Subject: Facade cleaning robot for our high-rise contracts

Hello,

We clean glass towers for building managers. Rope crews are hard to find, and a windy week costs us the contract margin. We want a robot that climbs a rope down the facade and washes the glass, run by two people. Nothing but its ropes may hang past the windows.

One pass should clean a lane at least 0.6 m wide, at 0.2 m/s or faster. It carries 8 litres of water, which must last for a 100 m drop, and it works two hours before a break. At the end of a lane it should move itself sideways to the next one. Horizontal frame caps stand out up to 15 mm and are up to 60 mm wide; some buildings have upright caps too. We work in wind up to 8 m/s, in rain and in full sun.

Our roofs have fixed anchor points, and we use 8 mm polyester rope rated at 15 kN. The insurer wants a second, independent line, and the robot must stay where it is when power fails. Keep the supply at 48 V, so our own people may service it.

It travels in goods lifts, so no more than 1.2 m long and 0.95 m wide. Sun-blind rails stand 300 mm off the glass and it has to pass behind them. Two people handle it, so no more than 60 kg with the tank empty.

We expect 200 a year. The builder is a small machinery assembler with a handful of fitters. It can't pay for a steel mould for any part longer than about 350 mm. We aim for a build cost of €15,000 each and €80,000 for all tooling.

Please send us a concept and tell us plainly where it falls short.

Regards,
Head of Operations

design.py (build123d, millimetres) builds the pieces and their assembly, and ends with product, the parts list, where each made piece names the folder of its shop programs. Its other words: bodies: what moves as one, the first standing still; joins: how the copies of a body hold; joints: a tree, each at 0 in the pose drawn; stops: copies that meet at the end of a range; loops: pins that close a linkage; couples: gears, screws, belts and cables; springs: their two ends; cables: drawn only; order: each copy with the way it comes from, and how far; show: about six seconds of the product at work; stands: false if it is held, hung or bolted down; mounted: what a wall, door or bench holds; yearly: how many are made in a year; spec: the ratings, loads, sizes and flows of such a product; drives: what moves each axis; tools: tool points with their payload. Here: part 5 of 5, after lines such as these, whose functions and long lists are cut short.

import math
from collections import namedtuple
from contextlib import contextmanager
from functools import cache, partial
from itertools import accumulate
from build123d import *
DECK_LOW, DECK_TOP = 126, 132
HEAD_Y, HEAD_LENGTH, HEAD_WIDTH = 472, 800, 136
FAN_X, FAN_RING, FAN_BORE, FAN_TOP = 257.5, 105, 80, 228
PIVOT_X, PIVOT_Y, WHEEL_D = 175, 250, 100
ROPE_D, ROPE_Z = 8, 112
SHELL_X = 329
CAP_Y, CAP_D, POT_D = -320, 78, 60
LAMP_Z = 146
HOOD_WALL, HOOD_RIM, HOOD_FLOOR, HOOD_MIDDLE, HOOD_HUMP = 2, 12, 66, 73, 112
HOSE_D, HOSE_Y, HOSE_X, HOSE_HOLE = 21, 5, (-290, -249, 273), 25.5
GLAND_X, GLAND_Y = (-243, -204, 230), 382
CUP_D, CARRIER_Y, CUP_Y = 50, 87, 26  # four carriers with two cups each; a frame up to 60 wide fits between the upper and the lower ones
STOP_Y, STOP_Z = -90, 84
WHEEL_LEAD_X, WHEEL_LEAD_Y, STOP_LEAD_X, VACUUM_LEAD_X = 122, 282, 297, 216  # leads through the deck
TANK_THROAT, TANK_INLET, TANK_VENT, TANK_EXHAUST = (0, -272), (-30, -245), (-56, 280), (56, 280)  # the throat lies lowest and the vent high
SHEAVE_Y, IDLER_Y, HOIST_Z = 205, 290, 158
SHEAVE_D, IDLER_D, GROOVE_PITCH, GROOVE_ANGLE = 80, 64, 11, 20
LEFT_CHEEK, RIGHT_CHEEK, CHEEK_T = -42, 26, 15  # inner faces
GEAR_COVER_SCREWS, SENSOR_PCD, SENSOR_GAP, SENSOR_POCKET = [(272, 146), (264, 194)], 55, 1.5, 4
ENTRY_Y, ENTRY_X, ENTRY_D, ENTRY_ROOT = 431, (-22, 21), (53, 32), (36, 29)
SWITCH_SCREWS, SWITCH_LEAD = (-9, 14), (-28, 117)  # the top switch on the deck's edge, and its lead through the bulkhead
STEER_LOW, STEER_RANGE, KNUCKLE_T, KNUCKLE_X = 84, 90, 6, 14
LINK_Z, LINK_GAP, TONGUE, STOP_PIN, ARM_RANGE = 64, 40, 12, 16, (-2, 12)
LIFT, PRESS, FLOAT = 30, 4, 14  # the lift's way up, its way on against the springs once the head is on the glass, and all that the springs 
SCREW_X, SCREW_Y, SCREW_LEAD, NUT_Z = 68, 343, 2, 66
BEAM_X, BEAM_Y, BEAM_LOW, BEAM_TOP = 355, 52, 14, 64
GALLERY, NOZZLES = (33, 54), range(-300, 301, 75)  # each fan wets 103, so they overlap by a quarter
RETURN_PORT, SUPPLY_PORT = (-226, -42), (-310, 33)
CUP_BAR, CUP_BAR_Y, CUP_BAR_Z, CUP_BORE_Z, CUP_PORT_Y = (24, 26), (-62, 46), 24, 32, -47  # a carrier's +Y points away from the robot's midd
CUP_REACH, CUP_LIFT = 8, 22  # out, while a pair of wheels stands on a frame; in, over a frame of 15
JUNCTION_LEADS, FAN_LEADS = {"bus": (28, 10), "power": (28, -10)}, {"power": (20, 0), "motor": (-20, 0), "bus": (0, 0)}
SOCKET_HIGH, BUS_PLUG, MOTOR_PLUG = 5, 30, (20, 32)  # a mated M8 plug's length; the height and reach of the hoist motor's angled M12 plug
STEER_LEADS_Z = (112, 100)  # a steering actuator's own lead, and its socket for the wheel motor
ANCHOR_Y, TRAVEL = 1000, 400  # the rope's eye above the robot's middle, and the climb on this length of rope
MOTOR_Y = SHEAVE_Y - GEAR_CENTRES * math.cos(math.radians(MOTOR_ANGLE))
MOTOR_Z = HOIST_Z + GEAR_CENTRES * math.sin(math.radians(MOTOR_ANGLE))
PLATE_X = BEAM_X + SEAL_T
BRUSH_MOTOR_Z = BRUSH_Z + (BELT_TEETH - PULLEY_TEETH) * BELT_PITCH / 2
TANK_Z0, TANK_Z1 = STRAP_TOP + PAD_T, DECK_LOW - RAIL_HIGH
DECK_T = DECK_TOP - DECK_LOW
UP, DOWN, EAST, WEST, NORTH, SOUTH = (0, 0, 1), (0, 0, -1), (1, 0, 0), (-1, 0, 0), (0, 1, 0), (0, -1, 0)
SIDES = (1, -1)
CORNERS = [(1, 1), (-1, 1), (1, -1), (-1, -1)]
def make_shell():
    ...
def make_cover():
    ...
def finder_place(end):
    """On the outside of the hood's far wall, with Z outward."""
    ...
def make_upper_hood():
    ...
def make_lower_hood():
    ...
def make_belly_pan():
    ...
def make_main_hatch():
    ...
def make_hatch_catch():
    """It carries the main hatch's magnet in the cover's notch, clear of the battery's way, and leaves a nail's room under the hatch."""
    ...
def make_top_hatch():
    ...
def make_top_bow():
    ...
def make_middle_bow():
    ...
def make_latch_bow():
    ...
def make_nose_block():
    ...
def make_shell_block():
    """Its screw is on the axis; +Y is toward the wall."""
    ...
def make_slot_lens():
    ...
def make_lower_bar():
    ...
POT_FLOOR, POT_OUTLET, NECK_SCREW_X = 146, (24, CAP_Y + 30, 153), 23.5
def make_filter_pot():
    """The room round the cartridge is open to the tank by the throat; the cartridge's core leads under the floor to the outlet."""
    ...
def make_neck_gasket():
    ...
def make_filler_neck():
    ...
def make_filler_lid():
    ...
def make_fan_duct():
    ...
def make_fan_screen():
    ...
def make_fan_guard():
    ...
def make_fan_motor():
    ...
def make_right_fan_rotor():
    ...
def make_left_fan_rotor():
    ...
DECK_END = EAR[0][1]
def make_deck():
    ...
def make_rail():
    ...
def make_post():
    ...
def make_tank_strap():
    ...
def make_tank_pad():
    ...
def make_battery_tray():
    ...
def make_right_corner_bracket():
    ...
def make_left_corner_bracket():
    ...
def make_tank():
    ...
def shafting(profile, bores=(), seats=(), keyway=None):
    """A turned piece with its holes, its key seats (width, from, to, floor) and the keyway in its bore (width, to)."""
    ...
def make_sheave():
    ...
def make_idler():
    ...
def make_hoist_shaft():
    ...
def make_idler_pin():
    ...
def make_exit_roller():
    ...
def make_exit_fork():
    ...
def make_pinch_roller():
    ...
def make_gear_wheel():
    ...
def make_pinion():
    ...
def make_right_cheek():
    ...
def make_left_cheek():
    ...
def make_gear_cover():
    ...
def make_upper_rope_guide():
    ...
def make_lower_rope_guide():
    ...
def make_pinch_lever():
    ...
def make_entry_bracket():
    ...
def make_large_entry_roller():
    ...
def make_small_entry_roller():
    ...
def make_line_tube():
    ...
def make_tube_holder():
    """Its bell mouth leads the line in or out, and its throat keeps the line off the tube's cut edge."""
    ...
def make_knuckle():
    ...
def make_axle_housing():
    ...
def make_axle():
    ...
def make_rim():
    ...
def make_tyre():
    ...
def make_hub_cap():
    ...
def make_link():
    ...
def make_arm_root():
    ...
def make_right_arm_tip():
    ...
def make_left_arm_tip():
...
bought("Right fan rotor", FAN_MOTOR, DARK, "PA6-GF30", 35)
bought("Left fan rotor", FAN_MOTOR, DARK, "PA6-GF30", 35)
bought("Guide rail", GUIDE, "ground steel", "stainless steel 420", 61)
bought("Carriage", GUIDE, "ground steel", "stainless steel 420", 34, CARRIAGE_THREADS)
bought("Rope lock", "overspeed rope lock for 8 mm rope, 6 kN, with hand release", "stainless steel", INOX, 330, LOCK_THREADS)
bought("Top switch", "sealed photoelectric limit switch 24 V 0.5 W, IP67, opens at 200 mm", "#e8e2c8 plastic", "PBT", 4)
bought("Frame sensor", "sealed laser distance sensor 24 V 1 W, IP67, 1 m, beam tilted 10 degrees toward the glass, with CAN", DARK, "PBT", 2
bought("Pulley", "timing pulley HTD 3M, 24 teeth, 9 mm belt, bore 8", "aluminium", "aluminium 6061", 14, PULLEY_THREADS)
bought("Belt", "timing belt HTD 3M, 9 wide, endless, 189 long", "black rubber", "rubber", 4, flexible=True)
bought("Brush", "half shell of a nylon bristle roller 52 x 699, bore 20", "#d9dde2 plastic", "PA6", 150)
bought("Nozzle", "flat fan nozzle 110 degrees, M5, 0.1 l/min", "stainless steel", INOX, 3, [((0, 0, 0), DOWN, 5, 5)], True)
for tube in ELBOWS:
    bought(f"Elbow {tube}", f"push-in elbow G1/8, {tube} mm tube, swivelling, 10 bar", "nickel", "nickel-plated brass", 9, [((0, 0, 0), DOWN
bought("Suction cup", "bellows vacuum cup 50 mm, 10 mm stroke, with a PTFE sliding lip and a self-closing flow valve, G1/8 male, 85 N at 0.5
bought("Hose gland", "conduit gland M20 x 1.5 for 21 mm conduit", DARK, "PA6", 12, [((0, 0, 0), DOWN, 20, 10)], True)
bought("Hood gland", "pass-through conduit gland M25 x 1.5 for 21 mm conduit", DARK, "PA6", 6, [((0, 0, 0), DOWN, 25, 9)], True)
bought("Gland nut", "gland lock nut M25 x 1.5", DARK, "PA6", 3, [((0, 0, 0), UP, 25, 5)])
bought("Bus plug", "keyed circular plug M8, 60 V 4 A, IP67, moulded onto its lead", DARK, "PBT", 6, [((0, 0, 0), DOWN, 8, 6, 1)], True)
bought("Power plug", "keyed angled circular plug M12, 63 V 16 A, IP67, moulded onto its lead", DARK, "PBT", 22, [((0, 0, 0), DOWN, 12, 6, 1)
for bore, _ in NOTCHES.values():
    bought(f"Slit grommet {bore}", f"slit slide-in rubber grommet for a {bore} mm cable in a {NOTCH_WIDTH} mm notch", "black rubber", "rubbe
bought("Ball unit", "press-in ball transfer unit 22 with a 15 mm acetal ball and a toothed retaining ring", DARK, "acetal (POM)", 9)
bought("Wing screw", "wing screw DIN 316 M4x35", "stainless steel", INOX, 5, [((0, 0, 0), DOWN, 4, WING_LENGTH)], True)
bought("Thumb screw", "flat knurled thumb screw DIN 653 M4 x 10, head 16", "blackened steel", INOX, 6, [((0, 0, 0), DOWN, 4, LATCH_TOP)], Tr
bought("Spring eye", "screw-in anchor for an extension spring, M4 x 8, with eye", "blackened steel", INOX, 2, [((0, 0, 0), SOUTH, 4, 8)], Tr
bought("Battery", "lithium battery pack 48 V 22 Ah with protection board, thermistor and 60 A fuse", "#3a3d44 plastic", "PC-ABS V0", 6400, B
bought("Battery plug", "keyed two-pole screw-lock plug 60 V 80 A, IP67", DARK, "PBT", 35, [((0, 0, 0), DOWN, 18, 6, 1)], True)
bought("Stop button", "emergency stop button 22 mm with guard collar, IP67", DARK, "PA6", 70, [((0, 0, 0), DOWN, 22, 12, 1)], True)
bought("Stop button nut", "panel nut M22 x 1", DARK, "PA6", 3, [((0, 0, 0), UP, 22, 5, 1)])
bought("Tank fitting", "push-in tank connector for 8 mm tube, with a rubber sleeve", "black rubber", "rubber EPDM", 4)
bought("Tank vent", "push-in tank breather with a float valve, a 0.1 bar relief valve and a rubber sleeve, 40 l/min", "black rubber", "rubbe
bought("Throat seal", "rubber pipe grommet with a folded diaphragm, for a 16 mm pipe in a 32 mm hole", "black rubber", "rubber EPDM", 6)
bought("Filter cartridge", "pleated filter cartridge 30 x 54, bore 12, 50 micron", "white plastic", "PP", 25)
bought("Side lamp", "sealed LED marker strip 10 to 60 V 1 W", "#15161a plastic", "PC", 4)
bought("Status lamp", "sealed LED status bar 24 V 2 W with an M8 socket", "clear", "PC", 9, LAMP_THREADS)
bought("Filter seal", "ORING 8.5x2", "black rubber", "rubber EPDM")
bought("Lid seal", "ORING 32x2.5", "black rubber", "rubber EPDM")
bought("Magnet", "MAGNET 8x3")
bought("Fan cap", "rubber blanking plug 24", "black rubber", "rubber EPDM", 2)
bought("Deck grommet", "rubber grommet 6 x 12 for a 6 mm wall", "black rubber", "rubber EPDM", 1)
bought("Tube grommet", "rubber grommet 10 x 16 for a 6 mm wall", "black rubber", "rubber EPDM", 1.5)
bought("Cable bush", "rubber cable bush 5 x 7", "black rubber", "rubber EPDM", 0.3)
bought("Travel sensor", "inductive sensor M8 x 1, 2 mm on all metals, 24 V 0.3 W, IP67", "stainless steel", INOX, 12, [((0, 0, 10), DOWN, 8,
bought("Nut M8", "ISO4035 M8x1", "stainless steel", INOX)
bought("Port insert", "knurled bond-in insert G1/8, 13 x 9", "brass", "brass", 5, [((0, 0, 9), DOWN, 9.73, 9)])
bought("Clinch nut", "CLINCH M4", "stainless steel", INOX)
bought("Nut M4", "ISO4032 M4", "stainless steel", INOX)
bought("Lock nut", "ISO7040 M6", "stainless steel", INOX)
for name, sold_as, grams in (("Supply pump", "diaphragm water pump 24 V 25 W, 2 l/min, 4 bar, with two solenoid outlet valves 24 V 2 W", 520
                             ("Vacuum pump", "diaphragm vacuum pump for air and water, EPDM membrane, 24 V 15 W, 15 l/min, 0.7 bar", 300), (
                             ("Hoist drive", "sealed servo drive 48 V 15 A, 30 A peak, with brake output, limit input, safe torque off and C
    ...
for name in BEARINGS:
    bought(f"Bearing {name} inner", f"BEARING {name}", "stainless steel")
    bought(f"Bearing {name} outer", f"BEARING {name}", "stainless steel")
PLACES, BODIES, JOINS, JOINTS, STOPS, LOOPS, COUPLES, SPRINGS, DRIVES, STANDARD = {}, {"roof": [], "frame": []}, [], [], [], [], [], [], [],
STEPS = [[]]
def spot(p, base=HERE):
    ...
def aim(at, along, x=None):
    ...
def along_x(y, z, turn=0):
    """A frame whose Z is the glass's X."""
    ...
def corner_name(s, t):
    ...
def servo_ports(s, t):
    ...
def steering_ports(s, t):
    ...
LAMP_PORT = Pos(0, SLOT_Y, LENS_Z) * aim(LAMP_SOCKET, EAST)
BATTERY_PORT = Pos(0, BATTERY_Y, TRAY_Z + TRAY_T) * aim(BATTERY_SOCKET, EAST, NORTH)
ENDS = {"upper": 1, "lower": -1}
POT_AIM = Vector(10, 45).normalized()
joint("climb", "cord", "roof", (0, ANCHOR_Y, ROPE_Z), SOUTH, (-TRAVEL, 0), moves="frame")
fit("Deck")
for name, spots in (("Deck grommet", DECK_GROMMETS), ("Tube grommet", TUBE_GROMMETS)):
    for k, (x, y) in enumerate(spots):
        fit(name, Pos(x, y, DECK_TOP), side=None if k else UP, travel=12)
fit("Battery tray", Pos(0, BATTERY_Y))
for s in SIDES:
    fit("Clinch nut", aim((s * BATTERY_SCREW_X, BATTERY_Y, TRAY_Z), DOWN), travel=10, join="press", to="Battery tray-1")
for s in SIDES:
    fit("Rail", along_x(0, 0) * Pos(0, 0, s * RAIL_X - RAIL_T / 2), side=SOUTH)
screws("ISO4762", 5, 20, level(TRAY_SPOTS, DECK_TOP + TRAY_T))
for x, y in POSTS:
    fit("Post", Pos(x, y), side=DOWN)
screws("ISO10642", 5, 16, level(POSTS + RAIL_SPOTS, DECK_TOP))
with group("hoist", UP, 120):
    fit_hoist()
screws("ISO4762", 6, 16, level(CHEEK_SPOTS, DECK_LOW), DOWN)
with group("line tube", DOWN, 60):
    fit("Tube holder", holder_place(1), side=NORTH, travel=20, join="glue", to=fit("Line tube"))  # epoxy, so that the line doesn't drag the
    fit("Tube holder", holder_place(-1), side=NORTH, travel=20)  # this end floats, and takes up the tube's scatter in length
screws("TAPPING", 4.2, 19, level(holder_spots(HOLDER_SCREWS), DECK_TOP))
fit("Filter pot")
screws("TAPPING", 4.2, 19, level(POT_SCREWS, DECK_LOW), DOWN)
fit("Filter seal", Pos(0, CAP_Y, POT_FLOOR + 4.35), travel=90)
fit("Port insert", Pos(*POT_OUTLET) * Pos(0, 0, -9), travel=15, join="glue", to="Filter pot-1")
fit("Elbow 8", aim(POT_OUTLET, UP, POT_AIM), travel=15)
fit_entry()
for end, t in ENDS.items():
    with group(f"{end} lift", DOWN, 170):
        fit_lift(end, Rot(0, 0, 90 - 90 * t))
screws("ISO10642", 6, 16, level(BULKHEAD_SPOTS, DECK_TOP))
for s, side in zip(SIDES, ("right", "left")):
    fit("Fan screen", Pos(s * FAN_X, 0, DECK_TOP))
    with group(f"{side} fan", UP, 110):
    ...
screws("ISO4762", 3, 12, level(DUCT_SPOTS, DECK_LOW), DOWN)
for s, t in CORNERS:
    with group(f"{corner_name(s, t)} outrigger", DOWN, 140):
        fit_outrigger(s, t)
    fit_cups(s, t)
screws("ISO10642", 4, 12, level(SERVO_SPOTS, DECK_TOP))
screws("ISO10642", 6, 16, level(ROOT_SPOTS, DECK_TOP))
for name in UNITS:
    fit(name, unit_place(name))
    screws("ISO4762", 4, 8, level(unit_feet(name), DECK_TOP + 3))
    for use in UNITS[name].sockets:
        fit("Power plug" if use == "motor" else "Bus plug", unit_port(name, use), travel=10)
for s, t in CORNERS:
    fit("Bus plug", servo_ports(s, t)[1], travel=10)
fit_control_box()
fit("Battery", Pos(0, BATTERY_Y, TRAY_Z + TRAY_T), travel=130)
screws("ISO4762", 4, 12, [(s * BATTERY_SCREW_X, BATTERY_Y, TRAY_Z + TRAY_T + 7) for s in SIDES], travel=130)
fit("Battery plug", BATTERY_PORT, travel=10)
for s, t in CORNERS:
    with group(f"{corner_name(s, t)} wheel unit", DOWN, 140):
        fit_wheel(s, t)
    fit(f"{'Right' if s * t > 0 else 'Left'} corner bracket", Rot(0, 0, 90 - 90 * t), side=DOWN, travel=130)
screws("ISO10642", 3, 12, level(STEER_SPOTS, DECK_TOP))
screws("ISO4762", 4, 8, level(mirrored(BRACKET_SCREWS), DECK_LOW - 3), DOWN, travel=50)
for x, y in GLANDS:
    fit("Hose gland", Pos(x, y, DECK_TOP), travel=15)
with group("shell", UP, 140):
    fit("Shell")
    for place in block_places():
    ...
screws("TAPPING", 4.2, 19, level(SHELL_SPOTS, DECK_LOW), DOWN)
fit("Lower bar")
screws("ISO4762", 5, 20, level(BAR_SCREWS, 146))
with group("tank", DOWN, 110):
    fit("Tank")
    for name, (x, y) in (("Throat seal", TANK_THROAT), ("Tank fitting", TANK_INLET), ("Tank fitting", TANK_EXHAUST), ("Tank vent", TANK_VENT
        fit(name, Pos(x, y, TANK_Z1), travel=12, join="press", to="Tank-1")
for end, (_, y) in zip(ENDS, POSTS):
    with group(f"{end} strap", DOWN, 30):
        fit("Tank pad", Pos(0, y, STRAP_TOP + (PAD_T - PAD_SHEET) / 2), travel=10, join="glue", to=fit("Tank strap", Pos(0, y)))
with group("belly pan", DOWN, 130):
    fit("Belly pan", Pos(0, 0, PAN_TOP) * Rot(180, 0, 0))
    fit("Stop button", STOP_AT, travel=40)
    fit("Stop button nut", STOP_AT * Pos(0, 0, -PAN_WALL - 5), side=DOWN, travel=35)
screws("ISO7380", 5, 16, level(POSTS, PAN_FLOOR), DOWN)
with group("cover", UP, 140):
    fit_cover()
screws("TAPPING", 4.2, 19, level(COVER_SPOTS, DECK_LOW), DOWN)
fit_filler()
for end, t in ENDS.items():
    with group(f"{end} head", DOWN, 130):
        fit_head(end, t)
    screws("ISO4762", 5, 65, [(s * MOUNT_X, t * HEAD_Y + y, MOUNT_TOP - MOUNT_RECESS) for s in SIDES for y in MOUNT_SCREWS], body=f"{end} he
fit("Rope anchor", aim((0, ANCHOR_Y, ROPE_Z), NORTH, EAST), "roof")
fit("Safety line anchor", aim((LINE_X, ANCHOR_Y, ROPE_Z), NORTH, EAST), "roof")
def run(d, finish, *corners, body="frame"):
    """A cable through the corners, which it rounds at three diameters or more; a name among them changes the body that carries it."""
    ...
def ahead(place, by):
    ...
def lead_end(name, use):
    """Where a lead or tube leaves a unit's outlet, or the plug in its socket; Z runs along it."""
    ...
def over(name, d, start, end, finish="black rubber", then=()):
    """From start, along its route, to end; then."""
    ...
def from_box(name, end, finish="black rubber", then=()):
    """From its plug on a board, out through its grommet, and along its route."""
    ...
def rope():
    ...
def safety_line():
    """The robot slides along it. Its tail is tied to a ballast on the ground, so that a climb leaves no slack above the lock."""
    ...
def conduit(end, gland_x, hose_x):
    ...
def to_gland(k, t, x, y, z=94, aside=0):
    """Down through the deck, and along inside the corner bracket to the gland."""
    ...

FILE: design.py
def cables():
    wire, power, water, air = "black rubber", "red rubber", "#4a90d9 plastic", "#d8d8d8 plastic"
    found = [rope(), safety_line()] + [conduit(end, a, b) for end in ENDS for a, b in zip(GLAND_X, HOSE_X)]
    # 48 V: two wires of 10 mm2 from the battery's plug and a thin one from its minus to the contactor's coil, 2 x 2.5 mm2 to hoist and fans, 2 x 1.5 mm2 to the junctions
    plus, minus, coil_return = (BATTERY_PORT * Pos(y, z, BATTERY_PLUG) for y, z in ((-5, 2), (5, 2), (3, -6)))
    found += [over("contactor", 7, plus, lead_end("Contactor", "in"), power), over("coil return", 3, coil_return, lead_end("Contactor", "0 V")),
              from_box("battery plus", lead_end("Contactor", "out"), power), from_box("battery minus", minus),
              from_box("hoist", lead_end("Hoist drive", "power"), power), from_box("converter", lead_end("Converter", "in"), power)]
    for (use, at), d in zip(HOIST_OUTLETS.items(), (6, 4)):
        found.append(over(f"hoist {use}", d, along_x(MOTOR_Y, MOTOR_Z) * Pos(*at), lead_end("Hoist drive", use)))
    for s, side in zip(SIDES, ("right", "left")):
        feed, motor, bus = (lead_end(f"{side.title()} fan controller", use) for use in FAN_LEADS)
        (upper_lead, upper_socket), (lower_lead, lower_socket) = (servo_ports(s, t) for t in SIDES)
        x, y, _ = motor.position
        found += [from_box(f"{side} fan", feed, power), run(5, wire, motor.position, (x, y, 190), (s * 200, -62, 190), (s * FAN_X, -66, 190), (s * FAN_X, -14.5, 190)),
                  over(f"{side} servos", 4, lower_lead, lead_end("Lower bus junction", f"{side} servos")), over(f"{side} servo chain", 4, upper_lead, ahead(lower_socket, BUS_PLUG)),
                  over(f"{side} fan bus", 4, bus, ahead(upper_socket, BUS_PLUG)), over(f"{side} lamp", 3, lead_end("Contactor" if s > 0 else "Radio", "lamp"), aim((s * (SHELL_X - 1), 0, LAMP_Z), (-s, 0, 0)))]
    # 24 V, signals and stop circuit
    found += [from_box(name, lead_end(to, use)) for name, to, use in (("supply", "Converter", "out"), ("hoist bus", "Hoist drive", "bus"), ("valves", "Valve block", "lead"), ("radio", "Radio", "lead"),
                                                                      ("vacuum pump", "Vacuum pump", "lead"), ("return pump", "Return pump", "lead"), ("supply pump", "Supply pump", "lead"))]
    (x, z), stop = SWITCH_LEAD, lead_end("Contactor", "stop").position
    found += [from_box("travel sensor", aim((LEFT_CHEEK - CHEEK_T - 14, IDLER_Y - SENSOR_PCD / 2, HOIST_Z), WEST)),
              from_box("top switch", Pos(x, 361, z), then=[(x, 386, z), (-15, DECK_END + 1.5, z - 2), (-15, DECK_END + 1.5, DECK_LOW + 0.2)]),
              from_box("status", ahead(LAMP_PORT, BUS_PLUG)),  # its loop lets the cover rise for a hand to reach the plug
              run(4, wire, (STOP_LEAD_X, STOP_Y, STOP_Z + 12), (STOP_LEAD_X, STOP_Y, 192), (stop.X, stop.Y, 192), stop)]
    for s, t in CORNERS:
        (end, side), (outlet, socket) = corner_name(s, t).split(), steering_ports(s, t)
        x, y, (high, low) = s * PIVOT_X, t * PIVOT_Y, STEER_LEADS_Z
        found += [over(f"{end} {side} wheel", 4, lead_end(f"{end.title()} bus junction", f"{side} wheel"), Pos(s * WHEEL_LEAD_X, t * WHEEL_LEAD_Y, high), then=[(s * WHEEL_LEAD_X, y, high), outlet.position]),
                  run(4, wire, ahead(socket, BUS_PLUG).position, (x - s * 76, y, low), (x - s * 76, y - t * 36, 88), f"{end} {side} steering", (x - s * 36, y - t * 30, 86), (x - s * 36, y, 86), (x - s * 36, y, 70.5))]
    for end, t in ENDS.items():
        junction, turn, y, head = partial(lead_end, f"{end.title()} bus junction"), Rot(0, 0, 90 - 90 * t), t * HEAD_Y, f"{end} head"
        found += [from_box(f"{end} power", junction("power"), power), from_box(f"{end} bus", junction("bus")), over(f"{end} lift", 4, junction("lift"), turn * Pos(SCREW_X, SCREW_Y) * aim(STEPPER_OUTLET, SOUTH))]
        for use, d, aside in (("brush", 4, -3), ("frame sensor", 3, 3)):
            down, *on = to_gland(2, t, 134, 348 + aside, aside=aside)
            found.append(over(f"{end} {use}", d, junction(use), Pos(*down), then=on))
        sensor_end = (Pos(0, y) * turn * finder_place(t).location * Pos(*FINDER_OUTLET)).position
        found += [run(4, wire, (HOSE_X[2], y + t * HOSE_Y, HOOD_HUMP - 4), (HOSE_X[2], y, BRUSH_MOTOR_Z), (PLATE_X - 71, y, BRUSH_MOTOR_Z), body=head),
                  run(3, wire, *[(HOSE_X[2] - 5, y + t * v, z) for v, z in ((HOSE_Y, HOOD_HUMP - 4), (HOSE_Y, 82), (50, 78))], (HOSE_X[2] - 5, sensor_end.Y, sensor_end.Z), sensor_end, body=head)]
        for k, (px, py), toward, d in ((0, RETURN_PORT, -1, 8), (1, SUPPLY_PORT, 1, 6)):
            z, reach = BEAM_TOP + ELBOWS[d][1], ELBOWS[d][2]
            found.append(run(d, water, (HOSE_X[k], y + t * HOSE_Y, HOOD_HUMP - 4), (HOSE_X[k], y + t * HOSE_Y, z), (px + toward * (reach + 24), y + py, z), (px + toward * reach, y + py, z), body=head))
    # water: tank, throat, filter, supply pump, nozzles; lower blades, return pump, tank, whose vent lets the drawn air out
    (x, y), outlet = TANK_INLET, Vector(POT_OUTLET) + (0, 0, ELBOWS[8][1])
    down, *on = to_gland(0, 1, -136, 338)
    found += [run(8, water, outlet + POT_AIM * ELBOWS[8][2], (34, y, outlet.Z), (58, y, outlet.Z)), run(8, water, (-58, y, 168), (x, y, 168), (x, y, TANK_Z1 + 14)),
              run(8, water, (-122, -245, 168), (-147, -245, 168), (-136, -338, 168), *to_gland(0, -1, -136, 338)), over("upper return", 8, aim((-122, -226, 152), WEST), Pos(*down), water, on)]
    for end, t in ENDS.items():
        down, *on = to_gland(1, t, -128, 350, 102)
        found.append(over(f"{end} spray", 6, lead_end("Supply pump", end), Pos(*down), water, on))
    # vacuum: cups, valve block, pump; the pump blows into the top of the tank, so the water that the cups draw goes back there
    found += [over("vacuum", 6, lead_end("Vacuum pump", "intake"), lead_end("Valve block", "pump"), air), over("exhaust", 8, lead_end("Vacuum pump", "exhaust"), Pos(*TANK_EXHAUST, TANK_Z1 + 14), air)]
    for s, t in CORNERS:
        body, y, z = f"{corner_name(s, t)} cups", t * (CARRIER_Y + CUP_PORT_Y), BAR_TOP + ELBOWS[6][1]
        found.append(over(body, 6, lead_end("Valve block", corner_name(s, t)), Pos(s * VACUUM_LEAD_X, y, DECK_LOW - 12), air, [body, (s * VACUUM_LEAD_X, y, z), (s * (FAN_X - ELBOWS[6][2]), y, z)]))
    return found


def copies(name, piece):
    return [WALL * place * piece for place in PLACES[name]]


if __name__ == "__main__":
    assembly = Compound(children=[
        *copies("Deck", make_deck()),  # Deck
        *copies("Deck grommet", grommet(6, 12, 16, DECK_T)),  # Deck grommet
        *copies("Tube grommet", grommet(10, 16, 20, DECK_T)),  # Tube grommet
        *copies("Battery tray", make_battery_tray()),  # Battery tray
        *copies("Clinch nut", shafting([(4, -0.9), (5.4, -0.9), (5.4, 0), (7.9, 0), (7.9, 2), (4, 2)])),  # Clinch nut
        *copies("Rail", make_rail()),  # Rail
        *copies("Cap screw M5x20", STANDARD["Cap screw M5x20"]()),  # Cap screw M5x20
        *copies("Post", make_post()),  # Post
        *copies("Countersunk screw M5x16", STANDARD["Countersunk screw M5x16"]()),  # Countersunk screw M5x16
        *copies("Right cheek", make_right_cheek()),  # Right cheek
        *copies("Bearing 6004 outer", outer_ring("6004")),  # Bearing 6004 outer
        *copies("Bearing 6004 inner", inner_ring("6004")),  # Bearing 6004 inner
        *copies("Hoist shaft", make_hoist_shaft()),  # Hoist shaft
        *copies("Key 6x32", STANDARD["Key 6x32"]()),  # Key 6x32
        *copies("Sheave", make_sheave()),  # Sheave
        *copies("Idler pin", make_idler_pin()),  # Idler pin
        *copies("Idler", make_idler()),  # Idler
        *copies("Bearing 6001 outer", outer_ring("6001")),  # Bearing 6001 outer
        *copies("Bearing 6001 inner", inner_ring("6001")),  # Bearing 6001 inner
        *copies("Ring 20x25x16", STANDARD["Ring 20x25x16"]()),  # Ring 20x25x16
        *copies("Ring 20x25x3.5", STANDARD["Ring 20x25x3.5"]()),  # Ring 20x25x3.5
        *copies("Exit fork", make_exit_fork()),  # Exit fork
        *copies("Pin 5x40", STANDARD["Pin 5x40"]()),  # Pin 5x40
        *copies("Cap screw M4x25", STANDARD["Cap screw M4x25"]()),  # Cap screw M4x25
        *copies("Exit roller", make_exit_roller()),  # Exit roller
        *copies("Left cheek", make_left_cheek()),  # Left cheek
        *copies("Spring pin 4x20", STANDARD["Spring pin 4x20"]()),  # Spring pin 4x20
        *copies("Spring anchor 4x35", STANDARD["Spring anchor 4x35"]()),  # Spring anchor 4x35
        *copies("Upper rope guide", make_upper_rope_guide()),  # Upper rope guide
        *copies("Tapping screw 4.2x32", STANDARD["Tapping screw 4.2x32"]()),  # Tapping screw 4.2x32
        *copies("Lower rope guide", make_lower_rope_guide()),  # Lower rope guide
        *copies("Pinch lever", make_pinch_lever()),  # Pinch lever
        *copies("Ring 8.2x14x3.5", STANDARD["Ring 8.2x14x3.5"]()),  # Ring 8.2x14x3.5
        *copies("Shoulder screw 8x10", STANDARD["Shoulder screw 8x10"]()),  # Shoulder screw 8x10
        *copies("Spring anchor 4x20", STANDARD["Spring anchor 4x20"]()),  # Spring anchor 4x20
        *copies("Pinch roller", make_pinch_roller()),  # Pinch roller
        *copies("Shoulder screw 8x30", STANDARD["Shoulder screw 8x30"]()),  # Shoulder screw 8x30
        *copies("Pinch spring", make_pinch_spring()),  # Pinch spring
        *copies("Hoist motor", hoist_motor()),  # Hoist motor
        *copies("Hoist motor shaft", hoist_motor_shaft()),  # Hoist motor shaft
        *copies("Cap screw M5x25", STANDARD["Cap screw M5x25"]()),  # Cap screw M5x25
        *copies("Gear wheel", make_gear_wheel()),  # Gear wheel
        *copies("Ring 6.4x26x2", STANDARD["Ring 6.4x26x2"]()),  # Ring 6.4x26x2
        *copies("Cap screw M6x14", STANDARD["Cap screw M6x14"]()),  # Cap screw M6x14
        *copies("Pinion", make_pinion()),  # Pinion
        *copies("Ring 5.3x20x1.5", STANDARD["Ring 5.3x20x1.5"]()),  # Ring 5.3x20x1.5
        *copies("Cap screw M5x12", STANDARD["Cap screw M5x12"]()),  # Cap screw M5x12
        *copies("Gear cover", make_gear_cover()),  # Gear cover

        *copies("Cap screw M4x16", STANDARD["Cap screw M4x16"]()),  # Cap screw M4x16
        *copies("Travel sensor", sensor()),  # Travel sensor
        *copies("Nut M8", nut(8, 13, 4)),  # Nut M8
        *copies("Cap screw M6x16", STANDARD["Cap screw M6x16"]()),  # Cap screw M6x16
        *copies("Filter pot", make_filter_pot()),  # Filter pot
        *copies("Tapping screw 4.2x19", STANDARD["Tapping screw 4.2x19"]()),  # Tapping screw 4.2x19
        *copies("Filter seal", torus(10.5, 2)),  # Filter seal
        *copies("Port insert", washer(9.73, 13, 9)),  # Port insert
        *copies("Elbow 8", elbow(8)),  # Elbow 8
        *copies("Entry bracket", make_entry_bracket()),  # Entry bracket
        *copies("Button screw M5x10", STANDARD["Button screw M5x10"]()),  # Button screw M5x10
        *copies("Top switch", top_switch()),  # Top switch
        *copies("Button screw M2.5x8", STANDARD["Button screw M2.5x8"]()),  # Button screw M2.5x8
        *copies("Large entry roller", make_large_entry_roller()),  # Large entry roller
        *copies("Shoulder screw 8x20", STANDARD["Shoulder screw 8x20"]()),  # Shoulder screw 8x20
        *copies("Lock nut", nut(6, 10, 7)),  # Lock nut
        *copies("Small entry roller", make_small_entry_roller()),  # Small entry roller
        *copies("Bulkhead", make_bulkhead()),  # Bulkhead
        *copies("Guide rail", guide_rail()),  # Guide rail
        *copies("Cap screw M3x10", STANDARD["Cap screw M3x10"]()),  # Cap screw M3x10
        *copies("Carriage", carriage()),  # Carriage
        *copies("Yoke", make_yoke()),  # Yoke
        *copies("Nut angle", make_nut_angle()),  # Nut angle
        *copies("Cap screw M4x10", STANDARD["Cap screw M4x10"]()),  # Cap screw M4x10
        *copies("Mount arm", make_mount_arm()),  # Mount arm
        *copies("Cap screw M5x16", STANDARD["Cap screw M5x16"]()),  # Cap screw M5x16
        *copies("Button screw M3x8", STANDARD["Button screw M3x8"]()),  # Button screw M3x8
        *copies("Nut plate", make_nut_plate()),  # Nut plate
        *copies("Lift motor", stepper()),  # Lift motor
        *copies("Lift screw", lead_screw()),  # Lift screw
        *copies("Stepper angle", make_stepper_angle()),  # Stepper angle
        *copies("Cap screw M4x12", STANDARD["Cap screw M4x12"]()),  # Cap screw M4x12
        *copies("Lift nut", lead_nut()),  # Lift nut
        *copies("Head spring", make_head_spring()),  # Head spring
        *copies("Shoulder screw 8x40", STANDARD["Shoulder screw 8x40"]()),  # Shoulder screw 8x40
        *copies("Frame sensor", frame_sensor()),  # Frame sensor
        *copies("Rope lock", rope_lock()),  # Rope lock
        *copies("Fan duct", make_fan_duct()),  # Fan duct
        *copies("Fan screen", make_fan_screen()),  # Fan screen
        *copies("Fan guard", make_fan_guard()),  # Fan guard
        *copies("Fan motor", make_fan_motor()),  # Fan motor
        *copies("Right fan rotor", make_right_fan_rotor()),  # Right fan rotor
        *copies("Ring 3.2x4.5x3", STANDARD["Ring 3.2x4.5x3"]()),  # Ring 3.2x4.5x3
        *copies("Cap screw M3x8", STANDARD["Cap screw M3x8"]()),  # Cap screw M3x8
        *copies("Cable bush", shafting([(5.2, 0), (9, 0), (9, -1.5), (7.2, -1.5), (7.2, -7.4), (5.2, -7.4)])),  # Cable bush
        *copies("Fan cap", dome_plug()),  # Fan cap
        *copies("Left fan rotor", make_left_fan_rotor()),  # Left fan rotor
        *copies("Cap screw M3x12", STANDARD["Cap screw M3x12"]()),  # Cap screw M3x12
        *copies("Arm root", make_arm_root()),  # Arm root
        *copies("Spring eye", spring_eye()),  # Spring eye
        *copies("Link", make_link()),  # Link
        *copies("Right arm tip", make_right_arm_tip()),  # Right arm tip
        *copies("Arm spring", make_arm_spring()),  # Arm spring
        *copies("Foot", make_foot()),  # Foot
        *copies("Ball unit", ball_unit()),  # Ball unit
        *copies("Ring 6.2x10x30", STANDARD["Ring 6.2x10x30"]()),  # Ring 6.2x10x30
        *copies("Ring 6.4x16x1.5", STANDARD["Ring 6.4x16x1.5"]()),  # Ring 6.4x16x1.5
        *copies("Cap screw M6x45", STANDARD["Cap screw M6x45"]()),  # Cap screw M6x45
        *copies("Nut M4", nut(4, 7, 3.2)),  # Nut M4
        *copies("Wing screw", wing_screw()),  # Wing screw
        *copies("Cup bush", make_cup_bush()),  # Cup bush
        *copies("Cup bar", make_cup_bar()),  # Cup bar
        *copies("Set screw M8x8", STANDARD["Set screw M8x8"]()),  # Set screw M8x8
        *copies("Elbow 6", elbow(6)),  # Elbow 6
        *copies("Set screw M6x16", STANDARD["Set screw M6x16"]()),  # Set screw M6x16
        *copies("Cup rod", make_cup_rod()),  # Cup rod
        *copies("Cup servo", cup_servo()),  # Cup servo
        *copies("Cup servo ram", cup_ram()),  # Cup servo ram
        *copies("Cap screw M3x35", STANDARD["Cap screw M3x35"]()),  # Cap screw M3x35
        *copies("Suction cup", cup()),  # Suction cup
        *copies("Left arm tip", make_left_arm_tip()),  # Left arm tip
        *copies("Countersunk screw M4x12", STANDARD["Countersunk screw M4x12"]()),  # Countersunk screw M4x12
        *copies("Countersunk screw M6x16", STANDARD["Countersunk screw M6x16"]()),  # Countersunk screw M6x16
        *copies("Supply pump", unit("Supply pump")),  # Supply pump
        *copies("Cap screw M4x8", STANDARD["Cap screw M4x8"]()),  # Cap screw M4x8
        *copies("Return pump", unit("Return pump")),  # Return pump
        *copies("Vacuum pump", unit("Vacuum pump")),  # Vacuum pump
        *copies("Valve block", unit("Valve block")),  # Valve block
        *copies("Hoist drive", unit("Hoist drive")),  # Hoist drive
        *copies("Converter", unit("Converter")),  # Converter
        *copies("Contactor", unit("Contactor")),  # Contactor
        *copies("Radio", unit("Radio")),  # Radio
        *copies("Right fan controller", unit("Right fan controller")),  # Right fan controller
        *copies("Left fan controller", unit("Left fan controller")),  # Left fan controller
        *copies("Upper bus junction", unit("Upper bus junction")),  # Upper bus junction
        *copies("Lower bus junction", unit("Lower bus junction")),  # Lower bus junction
        *copies("Control box", make_control_box()),  # Control box
        *copies("Controller board", make_controller_board()),  # Controller board
        *copies("Power board", make_power_board()),  # Power board
        *copies("Tapping screw 2.9x9.5", STANDARD["Tapping screw 2.9x9.5"]()),  # Tapping screw 2.9x9.5
        *copies("Box lid", make_box_lid()),  # Box lid
        *copies("Box gasket", make_box_gasket()),  # Box gasket
        *copies("Bus plug", bus_plug()),  # Bus plug
        *copies("Power plug", power_plug()),  # Power plug
        *copies("Slit grommet 3", slit_grommet(3)),  # Slit grommet 3
        *copies("Slit grommet 4", slit_grommet(4)),  # Slit grommet 4
        *copies("Slit grommet 5", slit_grommet(5)),  # Slit grommet 5
        *copies("Slit grommet 6", slit_grommet(6)),  # Slit grommet 6
        *copies("Slit grommet 7", slit_grommet(7)),  # Slit grommet 7
        *copies("Slit grommet 8", slit_grommet(8)),  # Slit grommet 8
        *copies("Tapping screw 2.9x13", STANDARD["Tapping screw 2.9x13"]()),  # Tapping screw 2.9x13
        *copies("Battery", battery()),  # Battery
        *copies("Battery plug", battery_plug()),  # Battery plug
        *copies("Steering actuator", steering_case()),  # Steering actuator
        *copies("Steering output", steering_output()),  # Steering output
        *copies("Knuckle", make_knuckle()),  # Knuckle
        *copies("Axle housing", make_axle_housing()),  # Axle housing
        *copies("Bearing 6801 outer", outer_ring("6801")),  # Bearing 6801 outer
        *copies("Bearing 6801 inner", inner_ring("6801")),  # Bearing 6801 inner
        *copies("Ring 12.1x14.5x7", STANDARD["Ring 12.1x14.5x7"]()),  # Ring 12.1x14.5x7
        *copies("Axle", make_axle()),  # Axle
        *copies("Wheel motor", gear_motor(42, 8, 80, WHEEL_MOTOR_THREADS)),  # Wheel motor
        *copies("Wheel motor shaft", keyed_shaft(2.2, 27)),  # Wheel motor shaft
        *copies("Cap screw M3x16", STANDARD["Cap screw M3x16"]()),  # Cap screw M3x16
        *copies("Ring 12x15x1", STANDARD["Ring 12x15x1"]()),  # Ring 12x15x1
        *copies("Rim", make_rim()),  # Rim
        *copies("Tyre", make_tyre()),  # Tyre
        *copies("Ring 4.3x16x1", STANDARD["Ring 4.3x16x1"]()),  # Ring 4.3x16x1
        *copies("Button screw M4x10", STANDARD["Button screw M4x10"]()),  # Button screw M4x10
        *copies("Hub cap", make_hub_cap()),  # Hub cap
        *copies("Right corner bracket", make_right_corner_bracket()),  # Right corner bracket
        *copies("Left corner bracket", make_left_corner_bracket()),  # Left corner bracket
        *copies("Countersunk screw M3x12", STANDARD["Countersunk screw M3x12"]()),  # Countersunk screw M3x12
        *copies("Hose gland", gland()),  # Hose gland
        *copies("Shell", make_shell()),  # Shell
        *copies("Shell block", make_shell_block()),  # Shell block
        *copies("Side lamp", brick(110, 8, 2.5, 3)),  # Side lamp
        *copies("Lower bar", make_lower_bar()),  # Lower bar
        *copies("Tank", make_tank()),  # Tank
        *copies("Throat seal", throat_seal()),  # Throat seal
        *copies("Tank fitting", tank_fitting(6, 15)),  # Tank fitting
        *copies("Tank vent", tank_fitting(4, 17)),  # Tank vent
        *copies("Tank strap", make_tank_strap()),  # Tank strap
        *copies("Tank pad", make_tank_pad()),  # Tank pad
        *copies("Belly pan", make_belly_pan()),  # Belly pan
        *copies("Stop button", stop_button()),  # Stop button
        *copies("Stop button nut", nut(22, 27, 5)),  # Stop button nut
        *copies("Button screw M5x16", STANDARD["Button screw M5x16"]()),  # Button screw M5x16
        *copies("Cover", make_cover()),  # Cover
        *copies("Slot lens", make_slot_lens()),  # Slot lens
        *copies("Status lamp", status_lamp()),  # Status lamp
        *copies("Main hatch", make_main_hatch()),  # Main hatch
        *copies("Hatch catch", make_hatch_catch()),  # Hatch catch
        *copies("Magnet", pin(8, 3)),  # Magnet
        *copies("Middle bow", make_middle_bow()),  # Middle bow
        *copies("Pin 3x30", STANDARD["Pin 3x30"]()),  # Pin 3x30
        *copies("Latch bow", make_latch_bow()),  # Latch bow
        *copies("Top hatch", make_top_hatch()),  # Top hatch
        *copies("Top bow", make_top_bow()),  # Top bow
        *copies("Nose block", make_nose_block()),  # Nose block
        *copies("Neck gasket", make_neck_gasket()),  # Neck gasket
        *copies("Filler neck", make_filler_neck()),  # Filler neck
        *copies("Filter cartridge", cartridge()),  # Filter cartridge
        *copies("Filler lid", make_filler_lid()),  # Filler lid
        *copies("Lid seal", torus(34.5, 2.5)),  # Lid seal
        *copies("Pin 3x40", STANDARD["Pin 3x40"]()),  # Pin 3x40
        *copies("Thumb screw", thumb_screw()),  # Thumb screw
        *copies("Head beam", make_head_beam()),  # Head beam
        *copies("Nozzle", nozzle()),  # Nozzle
        *copies("Brush tube", make_brush_tube()),  # Brush tube
        *copies("Brush stub", make_brush_stub()),  # Brush stub
        *copies("Spring pin 3x20", STANDARD["Spring pin 3x20"]()),  # Spring pin 3x20
        *copies("Brush", brush()),  # Brush
        *copies("Cap screw M4x35", STANDARD["Cap screw M4x35"]()),  # Cap screw M4x35
        *copies("Blade", make_blade()),  # Blade
        *copies("End seal", make_end_seal()),  # End seal
        *copies("Ring 4.3x7x2", STANDARD["Ring 4.3x7x2"]()),  # Ring 4.3x7x2
        *copies("End plate", make_end_plate()),  # End plate
        *copies("Brush motor", gear_motor(36, 0, 74, BRUSH_MOTOR_THREADS)),  # Brush motor
        *copies("Brush motor shaft", flatted_shaft(-5.8, 20)),  # Brush motor shaft
        *copies("Button screw M3x10", STANDARD["Button screw M3x10"]()),  # Button screw M3x10
        *copies("Cap screw M4x20", STANDARD["Cap screw M4x20"]()),  # Cap screw M4x20
        *copies("Pulley", pulley()),  # Pulley
        *copies("Set screw M4x5", STANDARD["Set screw M4x5"]()),  # Set screw M4x5
        *copies("Belt", belt()),  # Belt
        *copies("Gauge roller", make_gauge_roller()),  # Gauge roller
        *copies("Shoulder screw 6x10", STANDARD["Shoulder screw 6x10"]()),  # Shoulder screw 6x10
        *copies("Upper hood", make_upper_hood()),  # Upper hood
        *copies("Arm shoe", make_arm_shoe()),  # Arm shoe
        *copies("Hood gland", hood_gland()),  # Hood gland
        *copies("Gland nut", nut(25, 32, 5)),  # Gland nut
        *copies("Button screw M3x6", STANDARD["Button screw M3x6"]()),  # Button screw M3x6
        *copies("Cap screw M5x65", STANDARD["Cap screw M5x65"]()),  # Cap screw M5x65
        *copies("Lower hood", make_lower_hood()),  # Lower hood
        *copies("Rope anchor", anchor()),  # Rope anchor
        *copies("Line tube", make_line_tube()),  # Line tube
        *copies("Tube holder", make_tube_holder()),  # Tube holder
        *copies("Safety line anchor", safety_anchor()),  # Safety line anchor
    ])


def cleaning(down, lifted=False, steer=0, spin=0, crossing=0):
    """The joints when the robot has come so far down the glass; crossing: the end (1 or -1) whose cups and feet pass a frame."""
    over_frame = {f"{corner_name(s, t)} {part}": value * (t == crossing) for s, t in CORNERS for part, value in (("arm", ARM_RANGE[1] / 2 + 1), ("cups", CUP_LIFT))}
    wheels = {f"{corner_name(s, t)} {part}": value for s, t in CORNERS for part, value in (("wheel", down * 360 / (math.pi * WHEEL_D)), ("steering", steer))}
    rollers = {name: down * 360 / (math.pi * d) for name, d in (("hoist", SHEAVE_D), ("idler", IDLER_D), ("large entry roller", -ENTRY_ROOT[0] - ROPE_D), ("small entry roller", ENTRY_ROOT[1] + ROPE_D))}
    heads = {f"{end} {part}": value for end in ENDS for part, value in (("brush", spin), ("lift", LIFT if lifted else -PRESS), ("float", 0 if lifted else PRESS))}
    return {**rollers, **wheels, **over_frame, **heads, "right fan": 2 * spin, "left fan": 2 * spin}


product = {
    "name": "Rope-climbing facade cleaning robot",
    "yearly": 200,
    "pieces": PIECES,
    "bodies": BODIES,
    "joins": JOINS,
    "joints": JOINTS,
    "stops": STOPS,
    "loops": LOOPS,
    "couples": COUPLES,
    "springs": SPRINGS,
    "drives": DRIVES,
    # 48 V, 60 A: battery > contactor > studs on the power board > fuses: hoist drive 20 A, each fan controller 20 A, each bus junction 15 A, converter 5 A; back from the minus stud to the battery.
    # The contactor's coil: battery plus > 2 A fuse > stop button, out and back in one two-core lead > coil > 0 V terminal > a lead of its own to battery minus.
    # The hoist drive feeds the servo and its brake by one cable and reads the encoder by another; without power the brake and the rope lock hold. A fall in its torque tells of a slack rope.
    # If the working rope or its anchor fails, the second lock grips the safety line; it needs no power either.
    # A junction gives 48 V (5 A, 10 A at the peak), 24 V and CAN to: steering actuators, each on to its wheel motor; lift motor; brush motor; frame sensor.
    # The lower one also feeds each side's two cup servos in a chain, whose CAN goes on to the fan controller.
    # 24 V, 10 A, of which 4 A are used: converter > controller board, with a fuse at its inlet and a resettable one at each outlet.
    # The controller board switches the three pumps, the supply pump's two valves and the status lamp, and reads the travel sensor and the top switch, which it also wires on to the hoist drive's limit input.
    # By CAN it talks to the drives, the frame sensors, the vacuum valves with their pressure sensors, and the radio.
    # The right side lamp hangs between the contactor's auxiliary contact and its 0 V terminal, the left one on the radio's output.
    # A frame sensor sees a frame 270 ahead of its head, and 500 when that is lifted. The controller then slows the hoist at once, and to 20 mm/s while a pair of wheels crosses the frame; the lift keeps the head on the glass.
    # The fans run only to bring the robot within the cups' reach; cleaning takes about 450 W, two hours on a charge.
    "cables": cables(),
    "order": STEPS[0],
    "stands": False,
    "mounted": ["Rope anchor-1", "Safety line anchor-1"],  # each on a point of its own on the roof
    "tools": [{"on": "Tank-1", "at": spot((0, -40, 60)), "payload_kg": 8}],
    "spec": {"grams": 52000, "volts": 48,
             "flows": [{"of": "water", "bar": 3, "bore": 0.8, "in": spot((SUPPLY_PORT[0] + 12, HEAD_Y + SUPPLY_PORT[1], BEAM_TOP + ELBOWS[6][1])), "out": spot((NOZZLES[-1], HEAD_Y + GALLERY[0], 37))},
                       {"of": "water", "bar": 0.05, "bore": 8, "in": spot((0, CAP_Y + 21, 175)), "out": spot((*TANK_THROAT, TANK_Z1 - 4))},
                       {"of": "water", "bar": 0.05, "bore": 4, "in": spot((0, CAP_Y, 170)), "out": spot(Vector(POT_OUTLET) + POT_AIM * 12 + (0, 0, ELBOWS[8][1]))}]},
    "show": [{"move": cleaning(0, True, spin=180), "seconds": 0.6}, {"move": cleaning(-TRAVEL / 3, True, spin=350, crossing=1), "seconds": 0.7}, {"move": cleaning(-TRAVEL / 2, True, spin=450), "seconds": 0.4},
             {"move": cleaning(-TRAVEL, True, spin=700, crossing=-1), "seconds": 0.9}, {"move": cleaning(-TRAVEL, True, STEER_RANGE, 900), "seconds": 0.7},
             {"move": cleaning(-TRAVEL, spin=1300), "seconds": 0.8}, {"move": cleaning(0, spin=4000), "seconds": 2.4, "steady": True}],
}
